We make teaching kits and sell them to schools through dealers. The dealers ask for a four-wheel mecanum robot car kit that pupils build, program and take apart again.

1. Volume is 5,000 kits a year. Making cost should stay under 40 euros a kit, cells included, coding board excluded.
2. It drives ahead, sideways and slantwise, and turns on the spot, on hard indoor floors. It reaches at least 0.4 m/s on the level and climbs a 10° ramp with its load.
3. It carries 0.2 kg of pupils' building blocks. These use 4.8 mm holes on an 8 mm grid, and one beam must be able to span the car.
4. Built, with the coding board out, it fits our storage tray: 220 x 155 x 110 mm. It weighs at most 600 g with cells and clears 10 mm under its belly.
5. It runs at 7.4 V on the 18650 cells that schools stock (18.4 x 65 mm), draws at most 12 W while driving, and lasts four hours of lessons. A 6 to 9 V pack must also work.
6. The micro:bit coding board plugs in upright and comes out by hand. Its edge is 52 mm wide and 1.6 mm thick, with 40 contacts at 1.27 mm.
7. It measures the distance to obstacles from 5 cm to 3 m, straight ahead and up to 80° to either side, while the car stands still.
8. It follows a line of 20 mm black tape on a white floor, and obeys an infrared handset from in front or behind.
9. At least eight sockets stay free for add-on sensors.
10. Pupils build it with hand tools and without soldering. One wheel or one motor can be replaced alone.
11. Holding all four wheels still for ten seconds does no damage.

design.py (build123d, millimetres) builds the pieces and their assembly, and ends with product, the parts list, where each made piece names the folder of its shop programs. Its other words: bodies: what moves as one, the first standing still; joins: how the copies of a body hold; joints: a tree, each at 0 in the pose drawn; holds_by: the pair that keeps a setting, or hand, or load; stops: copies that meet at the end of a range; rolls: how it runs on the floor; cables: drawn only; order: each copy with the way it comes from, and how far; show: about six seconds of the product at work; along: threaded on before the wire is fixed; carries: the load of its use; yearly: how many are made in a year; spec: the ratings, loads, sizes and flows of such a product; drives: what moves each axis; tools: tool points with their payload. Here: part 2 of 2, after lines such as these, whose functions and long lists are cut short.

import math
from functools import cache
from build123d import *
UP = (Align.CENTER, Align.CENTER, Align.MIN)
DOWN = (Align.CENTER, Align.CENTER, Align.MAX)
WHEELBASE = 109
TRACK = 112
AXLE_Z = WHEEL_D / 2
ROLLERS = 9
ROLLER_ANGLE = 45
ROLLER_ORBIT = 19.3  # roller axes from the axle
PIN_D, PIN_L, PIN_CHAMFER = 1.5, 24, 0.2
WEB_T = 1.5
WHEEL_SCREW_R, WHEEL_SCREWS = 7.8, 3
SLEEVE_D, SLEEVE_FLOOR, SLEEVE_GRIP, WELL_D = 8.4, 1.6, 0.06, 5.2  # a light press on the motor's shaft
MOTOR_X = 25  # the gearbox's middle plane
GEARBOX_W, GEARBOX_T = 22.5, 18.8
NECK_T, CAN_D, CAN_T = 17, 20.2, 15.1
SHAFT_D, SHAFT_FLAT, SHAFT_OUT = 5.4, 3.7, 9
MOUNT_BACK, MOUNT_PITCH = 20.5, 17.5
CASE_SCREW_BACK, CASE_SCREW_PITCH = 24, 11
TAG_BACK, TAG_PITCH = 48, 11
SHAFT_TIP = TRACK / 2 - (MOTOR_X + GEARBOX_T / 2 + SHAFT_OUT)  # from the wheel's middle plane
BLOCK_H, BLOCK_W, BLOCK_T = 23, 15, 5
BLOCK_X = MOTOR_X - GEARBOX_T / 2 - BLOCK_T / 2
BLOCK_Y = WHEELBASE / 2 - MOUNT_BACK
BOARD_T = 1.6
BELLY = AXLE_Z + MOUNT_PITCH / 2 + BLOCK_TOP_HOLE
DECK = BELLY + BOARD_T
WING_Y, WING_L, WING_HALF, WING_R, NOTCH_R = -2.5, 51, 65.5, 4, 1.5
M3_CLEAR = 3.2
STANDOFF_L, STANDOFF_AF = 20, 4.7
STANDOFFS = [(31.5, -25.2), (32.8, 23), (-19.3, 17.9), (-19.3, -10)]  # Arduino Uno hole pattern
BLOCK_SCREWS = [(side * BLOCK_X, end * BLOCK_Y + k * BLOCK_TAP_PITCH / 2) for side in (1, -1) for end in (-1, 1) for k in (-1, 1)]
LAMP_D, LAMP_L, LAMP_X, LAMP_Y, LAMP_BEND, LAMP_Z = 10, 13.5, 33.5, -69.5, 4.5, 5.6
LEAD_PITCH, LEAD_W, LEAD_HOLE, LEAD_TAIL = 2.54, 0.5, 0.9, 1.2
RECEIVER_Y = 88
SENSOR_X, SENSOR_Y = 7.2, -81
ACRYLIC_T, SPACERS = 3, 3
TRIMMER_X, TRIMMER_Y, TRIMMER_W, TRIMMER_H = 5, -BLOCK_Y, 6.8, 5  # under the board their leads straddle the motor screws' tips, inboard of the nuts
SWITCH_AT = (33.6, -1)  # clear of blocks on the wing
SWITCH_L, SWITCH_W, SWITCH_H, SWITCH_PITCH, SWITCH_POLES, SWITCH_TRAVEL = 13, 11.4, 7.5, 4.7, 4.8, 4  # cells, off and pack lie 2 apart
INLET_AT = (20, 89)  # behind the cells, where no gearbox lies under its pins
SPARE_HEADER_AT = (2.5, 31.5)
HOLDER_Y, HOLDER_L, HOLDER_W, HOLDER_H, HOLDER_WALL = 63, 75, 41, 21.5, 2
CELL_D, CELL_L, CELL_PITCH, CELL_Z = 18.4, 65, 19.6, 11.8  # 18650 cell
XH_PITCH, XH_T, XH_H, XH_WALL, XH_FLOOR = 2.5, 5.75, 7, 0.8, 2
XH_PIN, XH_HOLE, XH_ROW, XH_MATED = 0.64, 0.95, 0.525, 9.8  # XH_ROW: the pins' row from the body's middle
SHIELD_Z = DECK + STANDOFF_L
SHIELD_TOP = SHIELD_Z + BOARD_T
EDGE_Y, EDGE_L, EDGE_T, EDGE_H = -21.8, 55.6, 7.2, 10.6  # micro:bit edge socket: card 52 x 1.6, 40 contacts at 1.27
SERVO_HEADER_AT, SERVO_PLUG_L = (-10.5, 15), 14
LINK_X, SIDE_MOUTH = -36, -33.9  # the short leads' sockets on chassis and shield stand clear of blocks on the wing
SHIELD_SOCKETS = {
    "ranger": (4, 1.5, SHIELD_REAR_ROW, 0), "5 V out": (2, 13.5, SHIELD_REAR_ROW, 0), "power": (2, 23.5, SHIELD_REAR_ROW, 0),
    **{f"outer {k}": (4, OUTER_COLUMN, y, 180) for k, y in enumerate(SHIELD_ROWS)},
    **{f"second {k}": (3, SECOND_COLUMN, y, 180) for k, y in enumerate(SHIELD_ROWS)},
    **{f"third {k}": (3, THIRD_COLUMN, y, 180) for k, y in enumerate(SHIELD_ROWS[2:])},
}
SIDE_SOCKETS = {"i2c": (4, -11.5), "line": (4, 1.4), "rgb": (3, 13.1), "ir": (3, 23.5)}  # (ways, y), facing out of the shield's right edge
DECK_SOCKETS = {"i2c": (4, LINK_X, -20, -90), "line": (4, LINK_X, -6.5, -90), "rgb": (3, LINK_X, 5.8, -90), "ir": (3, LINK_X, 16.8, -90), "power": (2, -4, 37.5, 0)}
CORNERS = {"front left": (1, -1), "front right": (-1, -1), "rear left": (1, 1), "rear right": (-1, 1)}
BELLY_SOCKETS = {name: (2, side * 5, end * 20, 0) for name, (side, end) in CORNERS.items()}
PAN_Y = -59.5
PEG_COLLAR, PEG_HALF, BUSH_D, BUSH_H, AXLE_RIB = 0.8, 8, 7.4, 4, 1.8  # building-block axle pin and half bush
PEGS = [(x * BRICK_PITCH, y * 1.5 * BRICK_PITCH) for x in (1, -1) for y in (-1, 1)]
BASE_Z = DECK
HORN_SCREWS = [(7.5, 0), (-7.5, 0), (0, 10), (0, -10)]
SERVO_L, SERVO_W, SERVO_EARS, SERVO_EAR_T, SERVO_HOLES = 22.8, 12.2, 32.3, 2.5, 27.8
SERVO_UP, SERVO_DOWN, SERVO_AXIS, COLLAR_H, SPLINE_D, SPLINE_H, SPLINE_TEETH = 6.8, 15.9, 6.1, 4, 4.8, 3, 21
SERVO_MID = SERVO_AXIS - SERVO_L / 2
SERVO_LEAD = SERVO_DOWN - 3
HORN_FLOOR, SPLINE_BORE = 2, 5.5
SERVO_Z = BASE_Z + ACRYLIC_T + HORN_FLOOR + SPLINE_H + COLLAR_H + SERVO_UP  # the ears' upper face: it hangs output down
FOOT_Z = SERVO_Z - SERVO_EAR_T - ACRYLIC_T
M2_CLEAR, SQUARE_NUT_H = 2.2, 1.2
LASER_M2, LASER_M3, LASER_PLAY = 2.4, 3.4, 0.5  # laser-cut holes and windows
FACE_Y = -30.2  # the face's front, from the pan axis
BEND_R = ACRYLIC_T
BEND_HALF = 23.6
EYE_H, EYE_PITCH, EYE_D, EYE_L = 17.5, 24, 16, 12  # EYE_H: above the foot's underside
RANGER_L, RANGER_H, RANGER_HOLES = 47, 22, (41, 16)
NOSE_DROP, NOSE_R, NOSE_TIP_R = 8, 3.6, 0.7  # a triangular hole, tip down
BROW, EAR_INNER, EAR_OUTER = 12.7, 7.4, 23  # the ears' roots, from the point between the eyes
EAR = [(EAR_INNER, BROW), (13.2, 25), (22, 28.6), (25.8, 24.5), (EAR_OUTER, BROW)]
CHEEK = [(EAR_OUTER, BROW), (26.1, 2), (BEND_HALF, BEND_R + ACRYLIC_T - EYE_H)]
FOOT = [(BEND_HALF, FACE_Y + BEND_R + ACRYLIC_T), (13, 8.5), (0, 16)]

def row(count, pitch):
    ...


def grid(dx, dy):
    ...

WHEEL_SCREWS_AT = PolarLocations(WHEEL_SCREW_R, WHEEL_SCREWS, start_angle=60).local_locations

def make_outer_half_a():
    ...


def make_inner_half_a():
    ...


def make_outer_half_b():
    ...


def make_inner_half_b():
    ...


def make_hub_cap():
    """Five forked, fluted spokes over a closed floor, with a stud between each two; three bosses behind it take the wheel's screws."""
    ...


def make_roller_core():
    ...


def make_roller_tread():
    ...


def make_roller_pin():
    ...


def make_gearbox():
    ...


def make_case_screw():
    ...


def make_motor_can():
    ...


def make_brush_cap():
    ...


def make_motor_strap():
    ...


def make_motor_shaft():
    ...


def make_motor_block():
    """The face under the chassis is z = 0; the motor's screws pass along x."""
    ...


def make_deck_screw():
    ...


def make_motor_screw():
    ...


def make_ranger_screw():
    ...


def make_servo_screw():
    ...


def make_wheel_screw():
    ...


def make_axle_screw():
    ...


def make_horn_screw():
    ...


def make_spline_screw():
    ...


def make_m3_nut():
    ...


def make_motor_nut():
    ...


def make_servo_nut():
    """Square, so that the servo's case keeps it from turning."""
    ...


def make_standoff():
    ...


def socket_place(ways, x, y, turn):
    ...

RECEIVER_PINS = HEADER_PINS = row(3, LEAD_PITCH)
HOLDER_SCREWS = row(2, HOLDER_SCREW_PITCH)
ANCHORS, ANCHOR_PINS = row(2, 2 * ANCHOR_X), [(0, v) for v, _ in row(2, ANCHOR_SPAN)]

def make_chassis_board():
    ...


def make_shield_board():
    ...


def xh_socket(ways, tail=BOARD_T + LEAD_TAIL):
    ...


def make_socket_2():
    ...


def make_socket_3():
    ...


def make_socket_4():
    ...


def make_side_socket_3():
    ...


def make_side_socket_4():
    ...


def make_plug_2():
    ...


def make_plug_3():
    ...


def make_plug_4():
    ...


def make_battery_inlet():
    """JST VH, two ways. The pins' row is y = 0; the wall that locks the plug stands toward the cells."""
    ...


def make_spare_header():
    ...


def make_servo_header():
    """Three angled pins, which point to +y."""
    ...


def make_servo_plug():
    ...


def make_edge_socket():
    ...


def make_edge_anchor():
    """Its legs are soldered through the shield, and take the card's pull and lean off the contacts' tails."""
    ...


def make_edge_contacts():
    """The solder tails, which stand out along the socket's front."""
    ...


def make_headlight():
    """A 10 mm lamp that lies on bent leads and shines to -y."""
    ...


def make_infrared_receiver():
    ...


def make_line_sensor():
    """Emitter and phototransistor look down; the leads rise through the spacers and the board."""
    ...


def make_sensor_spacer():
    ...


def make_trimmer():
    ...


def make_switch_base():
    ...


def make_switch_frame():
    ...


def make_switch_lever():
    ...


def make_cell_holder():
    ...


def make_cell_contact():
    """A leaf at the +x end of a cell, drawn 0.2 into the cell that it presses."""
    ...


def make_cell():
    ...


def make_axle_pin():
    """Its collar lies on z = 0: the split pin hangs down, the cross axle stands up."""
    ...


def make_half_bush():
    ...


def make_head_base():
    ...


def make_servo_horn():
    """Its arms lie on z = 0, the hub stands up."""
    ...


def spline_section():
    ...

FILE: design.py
# The servo: its ears' underside is z = 0, its output points to +z, its lead leaves at +x.
def make_servo_case():
    with BuildPart() as case:
        with Locations((SERVO_MID, 0, -SERVO_DOWN)):
            Box(SERVO_L, SERVO_W, SERVO_UP + SERVO_DOWN, align=UP)
        fillet(case.edges().filter_by(Axis.Z), 0.6)
        for z in (SERVO_EAR_T + 1, 4.5 - SERVO_DOWN):  # seams of lid, middle and floor
            with BuildSketch(Plane.XY.offset(z)):
                with Locations((SERVO_MID, 0)):
                    Rectangle(SERVO_L + 1, SERVO_W + 1)
                    Rectangle(SERVO_L - 0.5, SERVO_W - 0.5, mode=Mode.SUBTRACT)
            extrude(amount=0.25, mode=Mode.SUBTRACT)
        with BuildSketch():
            with Locations((SERVO_MID, 0)):
                RectangleRounded(SERVO_EARS, SERVO_W, 0.8)
                with Locations(*row(2, SERVO_HOLES)):
                    Circle(M2_CLEAR / 2, mode=Mode.SUBTRACT)
        extrude(amount=SERVO_EAR_T)
        with Locations((0, 0, SERVO_UP)):
            Cylinder(5.8, COLLAR_H, align=UP)
            with Locations((-6.6, 0)):
                Cylinder(2.8, COLLAR_H, align=UP)
            Cylinder(SPLINE_D / 2 + 0.05, COLLAR_H, align=UP, mode=Mode.SUBTRACT)
        with Locations((SERVO_AXIS, 0, -SERVO_LEAD)):
            Box(3, 4.2, 1.8, mode=Mode.SUBTRACT)
    return case.part


def make_servo_output():
    top = SERVO_UP + COLLAR_H + SPLINE_H
    with BuildPart() as output:
        with Locations((0, 0, SERVO_UP)):
            Cylinder(SPLINE_D / 2, COLLAR_H + 0.3, align=UP)
        extrude(Pos(0, 0, top) * spline_section(), amount=-SPLINE_H)
        with Locations((0, 0, top)):
            Hole(2 / 2, SPLINE_BORE)  # M2
    return output.part


def face_edges():
    """One half of the face, from the brow round the ear and cheek to the bend; the point between the eyes is the origin."""
    with BuildLine() as half:
        arc = RadiusArc(EAR[0], EAR[1], 24)
        for end in EAR[2:]:
            arc = TangentArc(arc @ 1, end, tangent=arc % 1)
        ThreePointArc(*CHEEK)
    return half.line


def face_sketch():
    chin = CHEEK[-1][1]
    with BuildSketch() as face:
        with BuildLine():
            add(face_edges())
            mirror(about=Plane.YZ)
            Line((-EAR_INNER, BROW), (EAR_INNER, BROW))
            Line((-BEND_HALF, chin), (BEND_HALF, chin))
        make_face()
        with Locations(*row(2, EYE_PITCH)):
            Circle((EYE_D + LASER_PLAY) / 2, mode=Mode.SUBTRACT)
        with Locations(*grid(*RANGER_HOLES)):
            Circle(LASER_M3 / 2, mode=Mode.SUBTRACT)
        with BuildSketch(mode=Mode.SUBTRACT) as nose:
            with Locations((0, -NOSE_DROP)):
                RegularPolygon(NOSE_R, 3, rotation=-90)
            fillet(nose.vertices(), NOSE_TIP_R)
    return face.sketch


def foot_sketch():
    with BuildSketch() as foot:
        with BuildLine():
            side = TangentArc(FOOT[0], FOOT[1], tangent=(0, 1))
            ThreePointArc(FOOT[1], FOOT[2], (-FOOT[1][0], FOOT[1][1]))
            mirror(side, Plane.YZ)
            Line(FOOT[0], (-BEND_HALF, FOOT[0][1]))
        make_face()
        with Locations((0, SERVO_MID)):
            RectangleRounded(SERVO_W + LASER_PLAY, SERVO_L + LASER_PLAY, 0.4, mode=Mode.SUBTRACT)
            SlotCenterToCenter(SERVO_HOLES, LASER_M2, rotation=90, mode=Mode.SUBTRACT)  # the screws' slots open into the window: a web would crack
    return foot.sketch


FACE_PLANE = Plane((0, FACE_Y + ACRYLIC_T, EYE_H), x_dir=(1, 0, 0), z_dir=(0, -1, 0))  # the face's back


def make_face_bracket():
    """The pan axis is z, the foot's underside z = 0."""
    with BuildPart() as bracket:
        extrude(foot_sketch(), amount=ACRYLIC_T, dir=(0, 0, 1))
        with BuildSketch(Plane.XZ.offset(-FOOT[0][1])):
            Rectangle(2 * BEND_HALF, ACRYLIC_T, align=(Align.CENTER, Align.MIN))
        revolve(axis=Axis((0, FOOT[0][1], ACRYLIC_T + BEND_R), (-1, 0, 0)), revolution_arc=90)
        extrude(FACE_PLANE * face_sketch(), amount=ACRYLIC_T, dir=(0, -1, 0))
    return bracket.part


# The ranger, bought as one unit: its board's front is z = 0, the cans point to +z.
def make_ranger_board():
    with BuildPart() as board:
        with BuildSketch():
            RectangleRounded(RANGER_L, RANGER_H, 1.5)
            with Locations(*grid(*RANGER_HOLES)):
                Circle(M3_CLEAR / 2, mode=Mode.SUBTRACT)
        extrude(amount=-BOARD_T)
        with Locations((-11.5, -1, -BOARD_T), (11.5, -1, -BOARD_T), (0, -5, -BOARD_T)):
            Box(4, 8.7, 1.5, align=DOWN)  # amplifier, driver and controller
    return board.part


def make_ranger_can():
    with BuildPart() as can:
        Cylinder(EYE_D / 2, EYE_L, align=UP)
        fillet(can.faces().sort_by(Axis.Z)[-1].edges(), 0.5)
        with Locations((0, 0, EYE_L)):
            Hole(EYE_D / 2 - 1.6, 6)
            with Locations((0, 0, -6)):
                Cone(1.5, 3.6, 3, align=UP)  # the transducer's horn
    return can.part


def make_ranger_mesh():
    with BuildPart() as mesh:
        with BuildSketch():
            Circle(EYE_D / 2 - 1.6)
            with Locations(*[at for at in GridLocations(1.3, 1.3, 9, 9).local_locations if at.position.length < 5.6]):
                Rectangle(0.7, 0.7, mode=Mode.SUBTRACT)
        extrude(amount=0.3)
    return mesh.part


def make_ranger_socket():
    return xh_socket(4, tail=0)


# ================================================================ where everything stands
WHEEL_TURN = {"front left": -21, "front right": 6, "rear left": 7, "rear right": 0}
HAND = {name: -side * end for name, (side, end) in CORNERS.items()}  # the top rollers form an X
WHEEL_AT = {name: Plane((side * TRACK / 2, end * WHEELBASE / 2, AXLE_Z), x_dir=(0, 0, 1), z_dir=(side, 0, 0)).location * Rot(0, 0, WHEEL_TURN[name])
            for name, (side, end) in CORNERS.items()}
MOTOR_AT = {name: Plane((side * (MOTOR_X - GEARBOX_T / 2), end * WHEELBASE / 2, AXLE_Z), x_dir=(0, end, 0), z_dir=(side, 0, 0)).location
            for name, (side, end) in CORNERS.items()}
ROLLER_AT = {name: [WHEEL_AT[name] * Rot(0, 0, 360 * k / ROLLERS) * Pos(ROLLER_ORBIT, 0) * Rot(-HAND[name] * ROLLER_ANGLE, 0, 0) for k in range(ROLLERS)] for name in CORNERS}
FLIP = Rot(180, 0, 0)
ON_DECK, ON_SHIELD = Pos(0, 0, DECK), Pos(0, 0, SHIELD_TOP)
HEAD_AT = Pos(0, PAN_Y, FOOT_Z)
SERVO_AT = Plane((0, PAN_Y, SERVO_Z), x_dir=(0, 1, 0), z_dir=(0, 0, -1)).location
HORN_AT = Pos(0, PAN_Y, BASE_Z + ACRYLIC_T)
RANGER_AT = HEAD_AT * FACE_PLANE.location
RANGER_SOCKET_AT = RANGER_AT * Pos(0, RANGER_H / 2 - XH_H - 1, -BOARD_T - XH_T / 2) * Rot(-90, 0, 0)
SERVO_HEADER_PLACE = ON_SHIELD * Pos(*SERVO_HEADER_AT)
SOCKETS = {  # (board, use): (ways, place)
    **{("deck", use): (s[0], ON_DECK * socket_place(*s)) for use, s in DECK_SOCKETS.items()},
    **{("belly", use): (s[0], Pos(0, 0, BELLY) * socket_place(*s) * Rot(0, 180, 0)) for use, s in BELLY_SOCKETS.items()},
    **{("shield", use): (s[0], ON_SHIELD * socket_place(*s)) for use, s in SHIELD_SOCKETS.items()},
}
SIDES = {("side", use): (ways, Plane((SIDE_MOUTH + XH_H, y, SHIELD_TOP + XH_T / 2), x_dir=(0, -1, 0), z_dir=(-1, 0, 0)).location) for use, (ways, y) in SIDE_SOCKETS.items()}
PLUGS = {key: value for key, value in SOCKETS.items() if key[0] != "shield" or key[1] in ("power", "ranger")} | SIDES | {("head", "ranger"): (4, RANGER_SOCKET_AT)}


def of_ways(table, ways):
    return [key for key, (n, _) in table.items() if n == ways]


def of_hand(hand):
    return [name for name in CORNERS if HAND[name] == hand]


if __name__ == "__main__":
    outer_a, outer_b, inner_a, inner_b, hub_cap = make_outer_half_a(), make_outer_half_b(), make_inner_half_a(), make_inner_half_b(), make_hub_cap()
    core, tread, roller_pin, wheel_screw = make_roller_core(), make_roller_tread(), make_roller_pin(), make_wheel_screw()
    axle_screw, motor_nut = make_axle_screw(), make_motor_nut()
    gearbox, motor_can, brush_cap, strap = make_gearbox(), make_motor_can(), make_brush_cap(), make_motor_strap()
    motor_shaft, case_screw, motor_block, motor_screw = make_motor_shaft(), make_case_screw(), make_motor_block(), make_motor_screw()
    m3_nut, servo_nut, deck_screw, standoff = make_m3_nut(), make_servo_nut(), make_deck_screw(), make_standoff()
    socket_2, socket_3, socket_4, plug_2, plug_3, plug_4 = make_socket_2(), make_socket_3(), make_socket_4(), make_plug_2(), make_plug_3(), make_plug_4()
    side_socket_3, side_socket_4, edge_anchor = make_side_socket_3(), make_side_socket_4(), make_edge_anchor()
    headlight, receiver, line_sensor, spacer, trimmer = make_headlight(), make_infrared_receiver(), make_line_sensor(), make_sensor_spacer(), make_trimmer()
    contact, cell, axle_pin, half_bush, horn_screw = make_cell_contact(), make_cell(), make_axle_pin(), make_half_bush(), make_horn_screw()
    ranger_can, ranger_mesh, ranger_screw, servo_screw = make_ranger_can(), make_ranger_mesh(), make_ranger_screw(), make_servo_screw()
    rollers = [at for name in CORNERS for at in ROLLER_AT[name]]
    mounts = [MOTOR_AT[name] * Pos(-MOUNT_BACK, y) for name in CORNERS for y, _ in row(2, MOUNT_PITCH)]
    ears = [SERVO_AT * Pos(SERVO_MID + u, 0) for u, _ in row(2, SERVO_HOLES)]
    assembly = Compound(children=[
        Pos(0, 0, BELLY) * make_chassis_board(),  # Chassis board-1
        Pos(0, 0, SHIELD_Z) * make_shield_board(),  # Shield board-1
        *[Pos(side * BLOCK_X, end * BLOCK_Y, BELLY) * motor_block for side, end in CORNERS.values()],  # Motor block
        *[at * gearbox for at in MOTOR_AT.values()],  # Gearbox
        *[at * motor_can for at in MOTOR_AT.values()],  # Motor can
        *[at * brush_cap for at in MOTOR_AT.values()],  # Brush cap
        *[at * strap for at in MOTOR_AT.values()],  # Motor strap
        *[at * Pos(-CASE_SCREW_BACK, y, GEARBOX_T - 1.4) * case_screw for at in MOTOR_AT.values() for y, _ in row(2, CASE_SCREW_PITCH)],  # Case screw
        *[at * Pos(0, 0, -SHAFT_TIP - SHAFT_OUT - GEARBOX_T) * motor_shaft for at in WHEEL_AT.values()],  # Motor shaft
        *[at * Pos(0, 0, GEARBOX_T) * motor_screw for at in mounts],  # Motor screw
        *[at * Pos(0, 0, -BLOCK_T) * FLIP * motor_nut for at in mounts],  # Motor nut
        *[ON_DECK * Pos(*at) * deck_screw for at in BLOCK_SCREWS],  # Block screw
        *[WHEEL_AT[name] * FLIP * inner_a for name in of_hand(1)],  # Inner half A
        *[WHEEL_AT[name] * FLIP * inner_b for name in of_hand(-1)],  # Inner half B
        *[WHEEL_AT[name] * outer_a for name in of_hand(1)],  # Outer half A
        *[WHEEL_AT[name] * outer_b for name in of_hand(-1)],  # Outer half B
        *[at * hub_cap for at in WHEEL_AT.values()],  # Hub cap
        *[at * core for at in rollers],  # Roller core
        *[at * tread for at in rollers],  # Roller tread
        *[at * Pos(0, 0, -PIN_L / 2) * roller_pin for at in rollers],  # Roller pin
        *[at * hole * Pos(0, 0, -WEB_T) * FLIP * wheel_screw for at in WHEEL_AT.values() for hole in WHEEL_SCREWS_AT],  # Wheel screw
        *[at * Pos(0, 0, SLEEVE_FLOOR - SHAFT_TIP) * axle_screw for at in WHEEL_AT.values()],  # Axle screw
        *[ON_DECK * Pos(*at) * standoff for at in STANDOFFS],  # Standoff
        *[Pos(*at, BELLY) * FLIP * deck_screw for at in STANDOFFS],  # Standoff screw
        *[ON_SHIELD * Pos(*at) * deck_screw for at in STANDOFFS],  # Shield screw
        *[SOCKETS[key][1] * socket_2 for key in of_ways(SOCKETS, 2)],  # Socket 2
        *[SOCKETS[key][1] * socket_3 for key in of_ways(SOCKETS, 3)],  # Socket 3
        *[SOCKETS[key][1] * socket_4 for key in of_ways(SOCKETS, 4)],  # Socket 4
        *[SIDES[key][1] * side_socket_3 for key in of_ways(SIDES, 3)],  # Side socket 3
        *[SIDES[key][1] * side_socket_4 for key in of_ways(SIDES, 4)],  # Side socket 4
        *[PLUGS[key][1] * plug_2 for key in of_ways(PLUGS, 2)],  # Plug 2
        *[PLUGS[key][1] * plug_3 for key in of_ways(PLUGS, 3)],  # Plug 3
        *[PLUGS[key][1] * plug_4 for key in of_ways(PLUGS, 4)],  # Plug 4
        ON_SHIELD * Pos(0, EDGE_Y) * make_edge_socket(),  # Edge socket-1
        ON_SHIELD * Pos(0, EDGE_Y) * make_edge_contacts(),  # Edge contacts-1
        *[ON_SHIELD * Pos(u, EDGE_Y) * edge_anchor for u, _ in ANCHORS],  # Edge anchor
        SERVO_HEADER_PLACE * make_servo_header(),  # Servo header-1
        SERVO_HEADER_PLACE * make_servo_plug(),  # Servo plug-1
        ON_DECK * Pos(*INLET_AT) * make_battery_inlet(),  # Battery inlet-1
        ON_DECK * Pos(*SPARE_HEADER_AT) * make_spare_header(),  # Spare header-1
        *[ON_DECK * Pos(side * LAMP_X, LAMP_Y) * headlight for side in (1, -1)],  # Headlight
        *[ON_DECK * Rot(0, 0, turn) * Pos(0, -RECEIVER_Y) * receiver for turn in (0, 180)],  # Infrared receiver
        *[Pos(side * SENSOR_X, SENSOR_Y, BELLY - SPACERS * ACRYLIC_T) * line_sensor for side in (1, -1)],  # Line sensor
        *[Pos(side * SENSOR_X, SENSOR_Y, BELLY - (k + 1) * ACRYLIC_T) * spacer for side in (1, -1) for k in range(SPACERS)],  # Sensor spacer
        *[ON_DECK * Pos(side * TRIMMER_X, TRIMMER_Y) * Rot(0, 0, 90 - side * 90) * trimmer for side in (1, -1)],  # Trimmer
        ON_DECK * Pos(*SWITCH_AT) * make_switch_base(),  # Switch base-1
        ON_DECK * Pos(*SWITCH_AT) * make_switch_frame(),  # Switch frame-1
        ON_DECK * Pos(*SWITCH_AT) * Pos(0, SWITCH_TRAVEL / 2) * make_switch_lever(),  # Switch lever-1
        ON_DECK * Pos(0, HOLDER_Y) * make_cell_holder(),  # Cell holder-1
        *[Pos(u, HOLDER_Y, BELLY) * FLIP * axle_screw for u, _ in HOLDER_SCREWS],  # Holder screw
        *[ON_DECK * Pos(0, HOLDER_Y + v) * Rot(0, 0, turn) * contact for v, _ in row(2, CELL_PITCH) for turn in (0, 180)],  # Cell contact
        *[ON_DECK * Pos(-way * CELL_L / 2, HOLDER_Y - way * CELL_PITCH / 2, CELL_Z) * Rot(0, 90 * way, 0) * cell for way in (1, -1)],  # Cell
        *[Pos(u, PAN_Y + v, BELLY - PEG_COLLAR) * axle_pin for u, v in PEGS],  # Axle pin
        Pos(0, PAN_Y, BASE_Z) * make_head_base(),  # Head base-1
        *[HORN_AT * Pos(*at) * half_bush for at in PEGS],  # Half bush
        HORN_AT * make_servo_horn(),  # Servo horn-1
        *[HORN_AT * Pos(*at, -ACRYLIC_T) * FLIP * horn_screw for at in HORN_SCREWS],  # Horn screw
        HORN_AT * FLIP * make_spline_screw(),  # Spline screw-1
        HORN_AT * Pos(0, 0, SERVO_Z - BASE_Z - ACRYLIC_T) * FLIP * make_servo_output(),  # Servo output-1
        SERVO_AT * make_servo_case(),  # Servo case-1
        HEAD_AT * make_face_bracket(),  # Face bracket-1
        *[at * Pos(0, 0, SERVO_EAR_T + ACRYLIC_T) * servo_screw for at in ears],  # Servo screw
        *[at * FLIP * servo_nut for at in ears],  # Servo nut
        RANGER_AT * make_ranger_board(),  # Ranger board-1
        *[RANGER_AT * Pos(*at) * ranger_can for at in row(2, EYE_PITCH)],  # Ranger can
        *[RANGER_AT * Pos(*at, EYE_L - 0.8) * Rot(0, 0, 45) * ranger_mesh for at in row(2, EYE_PITCH)],  # Ranger mesh
        RANGER_SOCKET_AT * make_ranger_socket(),  # Ranger socket-1
        *[RANGER_AT * Pos(*at, ACRYLIC_T) * ranger_screw for at in grid(*RANGER_HOLES)],  # Ranger screw
        *[RANGER_AT * Pos(*at, -BOARD_T) * FLIP * m3_nut for at in grid(*RANGER_HOLES)],  # Ranger nut
    ])


# ================================================================ leads
WIRE_D = 1.2
UPWARD = (0, 0, 1)


def entries(key):
    """Where the wires leave a plug, the first pin first, and the way they leave."""
    ways, at = PLUGS[key]
    return [(at * Pos(u, XH_ROW, XH_MATED - 1)).position for u, _ in row(ways, XH_PITCH)], Plane(at).z_dir


def lead(colours, start, way, end, on_head=0, d=WIRE_D, lean=0):
    """Wires side by side between two rows of terminals. They lean over as they leave, then twist to suit the far end; the first on_head points turn with the head."""
    (firsts, out), (lasts, back) = start, end
    middle = [sum(firsts, Vector()) / len(firsts), *map(Vector, way), sum(lasts, Vector()) / len(lasts)]
    headings = [out, *(((b - a).normalized() + (c - b).normalized()).normalized() for a, b, c in zip(middle, middle[1:], middle[2:])), -back]
    across = [firsts[-1] - firsts[0]]
    for heading in headings[1:]:
        across.append((across[-1] - heading * across[-1].dot(heading)).normalized())
    twist = math.degrees(math.atan2(across[-1].cross(lasts[-1] - lasts[0]).dot(-back), across[-1].dot(lasts[-1] - lasts[0])))
    across = [side.rotate(Axis((0, 0, 0), heading), lean * min(k / 2, 1) + (twist - lean) * (k / (len(middle) - 1)) ** 2) for k, (side, heading) in enumerate(zip(across, headings))]
    wires = []
    for colour, first, last, (offset, _) in zip(colours, firsts, lasts, row(len(colours), 1.1 * d)):
        points = [first, *(at + side * offset for at, side in zip(middle[1:-1], across[1:-1])), last]
        wires.append({"d": d, "finish": f"{colour} plastic",
                      "through": [["head" if k < on_head else "chassis", at, heading] for k, (at, heading) in enumerate(zip(points, headings))]})
    return wires


def motor_lead(name):
    side, end = CORNERS[name]
    (pins, down), y = entries(("belly", name)), end * (WHEELBASE / 2 - TAG_BACK)
    inner, outer = sorted(pins, key=lambda at: abs(at.X))
    tip, low, high = side * (MOTOR_X - CAN_T / 2 - 2.2), AXLE_Z - TAG_PITCH / 2, AXLE_Z + TAG_PITCH / 2
    return [{"d": WIRE_D, "finish": f"{colour} plastic", "through": [["chassis", at, heading] for at, heading in path]} for colour, path in (
        ("red", [(outer, down), ((outer.X, end * 13, low), (0, -end, 0)), ((tip - side * 3, y, low), (side, 0, 0)), ((tip, y, low), (side, 0, 0))]),
        ("black", [(inner, down), ((inner.X, end * 14.5, low + 2), (0, -end, 0)), ((inner.X, y + end * 2, AXLE_Z + 0.5), (side * 0.2, -end * 0.3, 1)), ((tip, y, high), (side, 0, 0))]))]


LINK_D = 1
LINK_WAY = [(-38.4, 0, 61.4), (-39.4, 0, 59), (-38.4, 0, 56.6), (-36, 0, 55.6), (-28.5, 0.3, 55.4), (-26.4, 0.4, 54.5), (-25.5, 0.5, 52.4), (-26.4, 0.6, 50.3),
            (-28.5, 0.7, 49.4), (-32.5, 0.95, 49.3), (-34.6, 1, 48.4)]  # x, share of the way in y, z


def link_lead(use, colours):
    """A short lead that turns round the shield's right edge and keeps its slack under the shield, off the wing."""
    high, low = SIDE_SOCKETS[use][1], DECK_SOCKETS[use][2]
    return lead(colours, entries(("side", use)), [(x, high + (low - high) * part, z) for x, part, z in LINK_WAY], entries(("deck", use)), d=LINK_D)


SERVO_EXIT = [(SERVO_AT * Pos(SERVO_AXIS - 0.8, v, -SERVO_LEAD)).position for v, _ in reversed(row(3, 1.1 * WIRE_D))], Vector(0, 1, 0)
SERVO_ENTRY = [(SERVO_HEADER_PLACE * Pos(u, 1.5 * LEAD_PITCH + SERVO_PLUG_L - 1, LEAD_PITCH / 2)).position for u, _ in HEADER_PINS], Vector(0, 1, 0)
SERVO_WAY = [(1, -49, 73.5), (3, -46, 78.5), (8.5, -45, 80), (15, -46.5, 75.5), (17, -47, 65.5), (18.8, -47.5, 55), (21.3, -45, 45), (28.5, -41.5, 41), (30, -34.5, 43),
             (26, -29, 49.5), (24, -20, 53), (24, -9, 51), (22.5, 7, 43.5), (18, 20.5, 41.5), (11.5, 26, 47), (2, 26.5, 51), (-7.5, 31, 50.5), (-10, 40, 50.5), (-11, 42.5, 56.2), (-10.5, 39, 60.7)]
RANGER_WAY = [(-2.5, -73.5, 87.5), (4.5, -62.5, 80), (12.3, -56.5, 70.5), (11, -38, 57.5), (12.5, -25.5, 51), (15.5, -13, 48), (15.5, 6, 48), (16.5, 24.5, 49.5), (16.5, 32.5, 56), (13.5, 34, 67), (8, 28.5, 74)]
POWER_WAY = [(23, 26, 73.5), (20, 33, 73), (12, 38.5, 66), (2, 39, 61.5), (-3.3, 38.3, 55)]


# ================================================================ the product
def copies(name, count, first=1):
    return [f"{name}-{k}" for k in range(first, first + count)]


def share(name, each, k):
    """The k-th lot of so many copies."""
    return copies(name, each, k * each + 1)


def numbered(kind, table, key):
    ways = table[key][0]
    return f"{kind} {ways}-{of_ways(table, ways).index(key) + 1}"


def half(kind, name):
    return f"{kind} half {'A' if HAND[name] > 0 else 'B'}-{of_hand(HAND[name]).index(name) + 1}"


def put(names, way=None, travel=25):
    return {"put": names} | ({"from": way, "travel": travel} if way else {})


def thread(male, d, pitch, start, end):
    return {"male": male, "d": d, "pitch": pitch, "from": [0, 0, start], "to": [0, 0, end]}


def made(folder, material, finish):
    return {"folder": folder, "material": material, "finish": finish}


def bought(name, material, finish, grams, **more):
    return {"bought": name, "material": material, "finish": finish, "grams": grams} | more


def drive_steps(k, name):
    side = CORNERS[name][0]
    unit = [f"{part}-{k + 1}" for part in ("Gearbox", "Motor can", "Brush cap", "Motor strap", "Motor shaft")] + share("Case screw", 2, k)
    steps = [put(unit), put([f"Motor block-{k + 1}"], [-side, 0, 0]), put(share("Motor screw", 2, k), [side, 0, 0], 35), put(share("Motor nut", 2, k), [-side, 0, 0])]
    # The upper nut is set with a flat toward the chassis.
    return [{"group": f"{name} drive", "steps": steps}, put([f"@{name} drive"], [0, 0, -1], 30), put(share("Block screw", 2, k), UPWARD)]


def wheel_steps(k, name):
    out = [CORNERS[name][0], 0, 0]
    numbers = range(k * ROLLERS + 1, (k + 1) * ROLLERS + 1)
    rollers = [{"group": f"roller {n}", "steps": [put([f"Roller core-{n}"]), *[put([f"Roller {part}-{n}"], Plane(at).z_dir) for part in ("tread", "pin")]]}
               for n, at in zip(numbers, ROLLER_AT[name])]
    steps = [put([half("Inner", name)]), *rollers, put([f"@roller {n}" for n in numbers], out, 30), put([half("Outer", name)], out, 30),
             put([f"Hub cap-{k + 1}"], out), put(share("Wheel screw", WHEEL_SCREWS, k), [-out[0], 0, 0], 30)]
    return [{"group": f"{name} wheel", "steps": steps}, put([f"@{name} wheel"], out, 35), put([f"Axle screw-{k + 1}"], out, 35)]


def on_board(board, table=SOCKETS, kind="Socket"):
    return [numbered(kind, table, key) for key in table if key[0] == board]


GEAR_MOTOR = "yellow TT gear motor, 4.5 V 200 rpm, 1:48, double shaft, with strap"
SERVO = "black micro servo 9 g, 180 deg, 5 V, 0.15 N m"
RANGER = "ultrasonic ranger module 40 kHz, 47 x 22, trigger and echo, 5 V 15 mA, four M3 holes, XH socket"
SWITCH = "slide switch DPDT, on-off-on, 13 x 11.4, pins at 4.7 by 4.8, 6 A, 4 mm travel"
HOLDER = "cell holder 2 x 18650 for circuit boards, 75 x 41, leaf contacts, two screw bosses, 7.4 V 5 A"
EDGE = "micro:bit edge socket, 40 contacts at 1.27, upright, surface mounted, with two through-hole board locks"
WAFER_SCREW = bought("wafer-head screw M3x6, cross recess, nickel plated, with locking patch", "steel", "nickel", 0.45, threads=[thread(True, 3, 0.5, 0, -6)])
RANGER_PARTS = ["Ranger board-1", *copies("Ranger can", 2), *copies("Ranger mesh", 2), "Ranger socket-1"]
DECK_PARTS = [*on_board("deck"), "Battery inlet-1", "Spare header-1", *copies("Headlight", 2), *copies("Infrared receiver", 2), *copies("Trimmer", 2)]
SHIELD_PARTS = [*on_board("shield"), *on_board("side", SIDES, "Side socket"), "Servo header-1"]
RANGER_PLUG = numbered("Plug", PLUGS, ("head", "ranger"))
ALL_ROLLERS = [at for name in CORNERS for at in ROLLER_AT[name]]
SWITCH_TOP = [*SWITCH_AT, DECK + SWITCH_H]


product = {
    "name": "Four-wheel mecanum teaching car",
    "yearly": 5000,
    "pieces": {
        "Chassis board": made("chassis_board", "FR4", "black plastic"),
        "Shield board": made("shield_board", "FR4", "black plastic"),
        "Motor block": made("motor_block", "aluminium 6061-T6", "#1c1c22 anodised"),
        "Inner half A": made("inner_half_a", "ABS", "#18181c plastic"),
        "Inner half B": made("inner_half_b", "ABS", "#18181c plastic"),
        "Outer half A": made("outer_half_a", "ABS", "#18181c plastic"),
        "Outer half B": made("outer_half_b", "ABS", "#18181c plastic"),
        "Hub cap": made("hub_cap", "ABS", "#d8dade plastic"),
        "Roller core": made("roller_core", "PP", "black plastic"),
        "Roller tread": made("roller_tread", "TPE", "black rubber"),
        "Face bracket": made("face_bracket", "acrylic", "#18181c plastic"),
        "Head base": made("head_base", "acrylic", "#18181c plastic"),
        "Sensor spacer": made("sensor_spacer", "acrylic", "clear"),
        "Gearbox": bought(GEAR_MOTOR, "abs", "#f7a823 plastic", 11),
        "Motor can": bought(GEAR_MOTOR, "zinc steel", "zinc steel", 15.5),
        "Brush cap": bought(GEAR_MOTOR, "nylon", "white plastic", 2),
        "Motor strap": bought(GEAR_MOTOR, "pc", "clear", 0.5, flexible=True),
        "Case screw": bought(GEAR_MOTOR, "steel", "zinc steel", 0.25),
        "Motor shaft": bought(GEAR_MOTOR, "nylon", "white plastic", 1.1),
        "Roller pin": bought("plain pin 1.5 x 24, cut from hard-drawn stainless wire, ends chamfered", "stainless steel 304", "stainless steel", 0.33),
        "Motor screw": {"bought": "ISO7045 M3x30"},
        "Motor nut": {"bought": "ISO10511 M3"},
        "Wheel screw": {"bought": "TAPPING 2.2x8"},
        "Axle screw": {"bought": "TAPPING 2.2x6.5"},
        "Holder screw": {"bought": "TAPPING 2.2x6.5"},
        "Block screw": WAFER_SCREW,
        "Standoff screw": WAFER_SCREW,
        "Shield screw": WAFER_SCREW,
        "Standoff": bought("hexagon standoff M3 x 20, female-female, 4.7 across flats, brass", "brass", "brass", 2.1,
                           threads=[thread(False, 3, 0.5, 0, STANDOFF_L / 2), thread(False, 3, 0.5, STANDOFF_L, STANDOFF_L / 2)]),
        **{f"Socket {n}": bought(f"JST XH socket B{n}B-XH-A, 3 A", "nylon", "white plastic", 0.12 * n) for n in (2, 3, 4)},
        **{f"Side socket {n}": bought(f"JST XH side-entry socket S{n}B-XH-A, 3 A", "nylon", "white plastic", 0.14 * n) for n in (3, 4)},
        **{f"Plug {n}": bought(f"JST XH plug XHP-{n} with crimp contacts, 3 A", "nylon", "white plastic", 0.12 * n) for n in (2, 3, 4)},
        "Edge socket": bought(EDGE, "pbt", "#202026 plastic", 5),
        "Edge contacts": bought(EDGE, "phosphor bronze", "nickel", 0.18),
        "Edge anchor": bought(EDGE, "brass", "nickel", 0.11),
        "Servo header": bought("angled header, three pins at 2.54, 3 A", "brass", "black plastic", 0.2),
        "Servo plug": bought("servo plug, 3 ways at 2.54", "pbt", "black plastic", 0.5),
        "Battery inlet": bought("JST VH socket B2P-VH, 10 A", "nylon", "white plastic", 0.6),
        "Spare header": bought("yellow header, three pins at 2.54, 3 A", "brass", "yellow plastic", 0.2),
        "Headlight": bought("colour-cycling LED 10 mm, diffused, 3 V 20 mA", "epoxy", "#f2f6ff plastic", 1.2),
        "Infrared receiver": bought("infrared receiver 38 kHz, 5 V", "epoxy", "black plastic", 0.3),
        "Line sensor": bought("reflective infrared sensor ITR20001/T, 20 mA", "pc", "black plastic", 0.6),
        "Trimmer": bought("trimmer 3362P, 10 k", "pbt", "#1659d6 plastic", 0.5),
        "Switch base": bought(SWITCH, "pbt", "black plastic", 2),
        "Switch frame": bought(SWITCH, "steel", "nickel", 0.75),
        "Switch lever": bought(SWITCH, "pom", "black plastic", 0.3),
        "Cell holder": bought(HOLDER, "pp", "#202026 plastic", 17),
        "Cell contact": bought(HOLDER, "stainless spring steel", "nickel", 0.35, flexible=True),
        "Cell": {"bought": "CELL 18650", "finish": "#1487f0 plastic", "grams": 45},
        "Axle pin": bought("building-block axle pin with friction, 16 long", "pc", "#1450c8 plastic", 0.25, flexible=True),
        "Half bush": bought("building-block half bush", "pc", "#ecd418 plastic", 0.1),
        "Servo case": bought(SERVO, "abs", "#202026 plastic", 8.3),
        "Servo output": bought(SERVO, "pom", "white plastic", 0.4, threads=[thread(False, 2, 0.4, SERVO_UP + COLLAR_H + SPLINE_H, SERVO_UP + COLLAR_H + SPLINE_H - SPLINE_BORE)]),
        "Servo horn": bought("cross horn, 21 teeth on 4.8", "pom", "white plastic", 0.4),
        "Horn screw": {"bought": "TAPPING 1.2x6"},
        "Spline screw": {"bought": "ISO7045 M2x6"},
        "Servo screw": bought("pan-head screw M2x8, ISO 7045, with locking patch", "steel", "nickel", 0.3, threads=[thread(True, 2, 0.4, 0, -8)]),
        "Servo nut": bought("square nut M2, DIN 562", "steel", "nickel", 0.13, threads=[thread(False, 2, 0.4, 0, SQUARE_NUT_H)]),
        "Ranger board": bought(RANGER, "FR4", "black plastic", 4.2),
        "Ranger can": bought(RANGER, "aluminium", "aluminium", 2),
        "Ranger mesh": bought(RANGER, "steel", "#2a2730 paint", 0.1),
        "Ranger socket": bought(RANGER, "nylon", "white plastic", 0.5),
        "Ranger screw": bought("pan-head screw M3x8, ISO 7045, with locking patch", "steel", "nickel", 0.75, threads=[thread(True, 3, 0.5, 0, -8)]),
        "Ranger nut": {"bought": "ISO4032 M3"},
    },
    "bodies": {
        "chassis": ["Chassis board-1"],
        **{f"{name} hub": [f"Motor shaft-{k + 1}", half("Inner", name), half("Outer", name), f"Hub cap-{k + 1}", f"Axle screw-{k + 1}",
                           *share("Wheel screw", WHEEL_SCREWS, k), *share("Roller pin", ROLLERS, k)] for k, name in enumerate(CORNERS)},
        **{f"roller {n}": [f"Roller core-{n}", f"Roller tread-{n}"] for n in range(1, len(ALL_ROLLERS) + 1)},
        "head": ["Servo case-1", "Face bracket-1", *copies("Servo screw", 2), *copies("Servo nut", 2), *RANGER_PARTS, *copies("Ranger screw", 4), *copies("Ranger nut", 4), RANGER_PLUG],
        "switch": ["Switch lever-1"],
    },

    "joins": [
        *[[name, "Chassis board-1", "solder"] for name in (*DECK_PARTS, *on_board("belly"), *copies("Line sensor", 2), "Switch base-1", *copies("Cell contact", 4))],
        *[[name, "Shield board-1", "solder"] for name in (*SHIELD_PARTS, "Edge contacts-1", *copies("Edge anchor", 2))],
        *[[name, "Edge socket-1", "press"] for name in copies("Edge anchor", 2)],
        *[[numbered("Plug", PLUGS, key), numbered("Socket", SOCKETS, key), "press"] for key in PLUGS if key in SOCKETS],
        *[[numbered("Plug", PLUGS, key), numbered("Side socket", SIDES, key), "press"] for key in SIDES],
        [RANGER_PLUG, "Ranger socket-1", "press"],
        ["Servo plug-1", "Servo header-1", "press"],
        *[[bush, pin, "press"] for bush, pin in zip(copies("Half bush", 4), copies("Axle pin", 4))],
        *[[f"Motor shaft-{k + 1}", half("Inner", name), "press"] for k, name in enumerate(CORNERS)],
        *[[f"Roller tread-{n}", f"Roller core-{n}", "overmould"] for n in range(1, len(ALL_ROLLERS) + 1)],
        *[[name, "Cell holder-1", "snap"] for name in copies("Cell", 2)],
    ],
    "joints": [
        *[{"name": f"{name} wheel", "type": "hinge", "on": "chassis", "moves": f"{name} hub", "at": WHEEL_AT[name].position, "axis": [1, 0, 0]} for name in CORNERS],
        {"name": "head pan", "type": "hinge", "on": "chassis", "moves": "head", "at": [0, PAN_Y, FOOT_Z], "axis": [0, 0, 1], "range": [-90, 90]},
        *[{"name": f"roller {k * ROLLERS + n + 1}", "type": "hinge", "on": f"{name} hub", "moves": f"roller {k * ROLLERS + n + 1}", "at": at.position, "axis": Plane(at).z_dir}
          for k, name in enumerate(CORNERS) for n, at in enumerate(ROLLER_AT[name])],
        {"name": "power", "type": "slide", "on": "chassis", "moves": "switch", "at": SWITCH_TOP, "axis": [0, -1, 0], "range": [0, SWITCH_TRAVEL], "holds_by": ["Switch lever-1", "Switch base-1"]},
    ],
    "stops": [{"joint": "power", "at": at, "between": ["Switch lever-1", "Switch base-1"]} for at in (0, SWITCH_TRAVEL)],
    "drives": [
        *[{"joint": f"{name} wheel", "by": [f"Gearbox-{k + 1}", f"Motor shaft-{k + 1}"], "rated": 0.02, "peak": 0.078, "speed": 1200, "brake": False} for k, name in enumerate(CORNERS)],
        {"joint": "head pan", "by": ["Servo output-1", "Servo case-1"], "rated": 0.05, "peak": 0.15, "speed": 500, "brake": False},
    ],
    "tools": [{"on": "Chassis board-1", "at": [0, WING_Y, DECK], "payload_kg": 0.2}],
    "rolls": {"along": [0, -1, 0], "wheels": [[f"{name} wheel", *share("Roller tread", ROLLERS, k)] for k, name in enumerate(CORNERS)]},
    # Rails
    #   7.4 V; 0.3 A as a rule, 4.9 A at most with every drive stalled: two 18650 cells, with resettable fuse F1 (holds 2.6 A, trips at 5 A) in the link between them
    #     and guard U14 and Q1 (deep discharge, short circuit), which Q3 wakes whenever the switch is off. Or a pack of 6 to 9 V on the inlet, behind resettable
    #     fuse F2 (holds 2.6 A, trips at 5 A) and Q2, which blocks a pack wired backwards.
    #     Then slide switch SW1: lever back for the cells, forward for the pack, never both. The middle is off (the stop: it cuts every drive).
    #     Its second pole keeps Q3 off at both ends. Feeds both converters.
    #   5 V, 4 A, for the motors: step-down converter U1 (5 A) on the chassis. Feeds both bridges. It runs fully on when its supply is low, and so holds 5 V on a 6 V pack.
    #   5 V, 1.2 A: step-down converter U15 (2 A; it runs down to 3.8 V, fully on). Feeds the logic and lamps, and through the two-way power lead the shield, servo and ranger.
    #   3.3 V, 0.2 A: regulator U1 on the shield. Feeds the three-way sockets, and through diode D2 the edge socket, so that a coding board on USB doesn't feed the car.
    #   On the shield each size of socket has one supply, on pin 2: 5 V on two- and four-way sockets, 3.3 V on three-way ones. The chassis leaves that pin of its three-way sockets open.
    # Loads and inputs
    #   front motors: bridge U3; rear motors: bridge U4 (1.2 A a motor, with heat cut-out); each by its two-way lead from a socket under the chassis.
    #     U2 pulses them. At full duty a stalled motor has 4.5 V and takes 1 A, whatever the program does.
    #   U2, the pulse-width chip, and the two headlights on it: I2C lead, P19 and P20.
    #   servo, 0.7 A stalled: its own three-way lead to the shield's header, P14; its potentiometer is inside it.
    #   ranger: four-way lead to the shield, P15 and P16.
    #   line sensors: comparator U5, which also lights a red lamp for each, line lead, P1 and P2. Four addressable lamps: RGB lead, P8. Infrared receivers: IR lead, P9.
    # The head's leads are held only at their ends and slide under the shield as it pans; at either end of the pan the ranger's lead has 15 mm to spare,
    # the servo's 50. Their ways are fixed to head or chassis here
    "cables": [
        *[wire for name in CORNERS for wire in motor_lead(name)],
        *link_lead("i2c", ["black", "red", "blue", "yellow"]),
        *link_lead("line", ["black", "red", "blue", "yellow"]),
        *link_lead("rgb", ["black", "red", "yellow"]),
        *link_lead("ir", ["black", "red", "yellow"]),
        *lead(["black", "red"], entries(("shield", "power")), POWER_WAY, entries(("deck", "power"))),
        *lead(["#1c1c20", "#c4101c", "#1038c8", "#109c90"], entries(("head", "ranger")), RANGER_WAY, entries(("shield", "ranger")), on_head=4, d=1.4, lean=-70),
        *lead(["#6b3a22", "#e83a12", "#f8a83c"], SERVO_EXIT, SERVO_WAY, SERVO_ENTRY, on_head=7),
    ],
    "order": [
        put(["Chassis board-1"]),
        put(DECK_PARTS, UPWARD),
        put(["Switch base-1", "Switch frame-1", "Switch lever-1"], UPWARD),
        put(["Cell holder-1", *copies("Cell contact", 4)], UPWARD),
        put(copies("Holder screw", 2), [0, 0, -1]),  # before its tails are soldered
        put(on_board("belly"), [0, 0, -1]),
        *[step for k in range(2) for step in (
            {"group": f"line sensor {k + 1}", "steps": [put([f"Line sensor-{k + 1}"]), *[put([name], UPWARD) for name in reversed(share("Sensor spacer", SPACERS, k))]]},
            put([f"@line sensor {k + 1}"], [0, 0, -1]))],
        put(copies("Standoff", 4), UPWARD),
        put(copies("Standoff screw", 4), [0, 0, -1]),
        *[step for k, name in enumerate(CORNERS) for step in drive_steps(k, name)],
        put(on_board("belly", PLUGS, "Plug"), [0, 0, -1]),
        put(on_board("deck", PLUGS, "Plug"), UPWARD),
        put(copies("Axle pin", 4), [0, 0, -1]),
        {"group": "head base", "steps": [put(["Head base-1"]), put(["Servo horn-1"], UPWARD), put(copies("Horn screw", 4), [0, 0, -1])]},
        put(["@head base"], UPWARD),
        put(copies("Half bush", 4), UPWARD),
        {"group": "head", "steps": [
            put(["Face bracket-1"]),
            put(RANGER_PARTS, [0, 1, 0], 50),
            put(copies("Ranger screw", 4), [0, -1, 0]),
            put(copies("Ranger nut", 4), [0, 1, 0], 50),
            {"put": ["Servo case-1", "Servo output-1"], "path": [[0, 0, 12], [0, 50, 0]]},
            put(copies("Servo screw", 2), [0, 0, -1]),
            {"put": copies("Servo nut", 2), "path": [[0, 0, 3], [30, 0, 0]]},
            put([RANGER_PLUG], UPWARD),
        ]},
        put(["@head"], UPWARD, 30),
        put(["Spline screw-1"], [0, 0, -1], 40),
        {"group": "shield", "steps": [put(["Shield board-1"]), put(["Edge socket-1", "Edge contacts-1", *copies("Edge anchor", 2)], UPWARD), put(SHIELD_PARTS, UPWARD)]},
        put(["@shield"], UPWARD, 45),
        put(copies("Shield screw", 4), UPWARD, 45),
        {"put": ["Servo plug-1"], "path": [[0, 7, 0], [0, 0, 40]]},
        put(on_board("shield", PLUGS, "Plug"), UPWARD, 35),
        put(on_board("side", PLUGS, "Plug"), [-1, 0, 0], 45),
        *[step for k, name in enumerate(CORNERS) for step in wheel_steps(k, name)],
        put(copies("Cell", 2), UPWARD, 55),
    ],
    "show": [
        {"light": True, "seconds": 0.4},
        {"move": {"roll": 180}, "seconds": 1.6},
        {"move": {"head pan": 85}, "seconds": 0.7},
        {"move": {"head pan": -85}, "seconds": 1.2},
        {"move": {"head pan": 0}, "seconds": 0.7},
        {"move": {"roll": 0}, "seconds": 1.5},
    ],
    "carries": [{"on": ["Chassis board-1"], "newtons": 2}],
    "spec": {"grams": 530, "volts": 7.4, "watts": 12, "run_hours": 4},
}
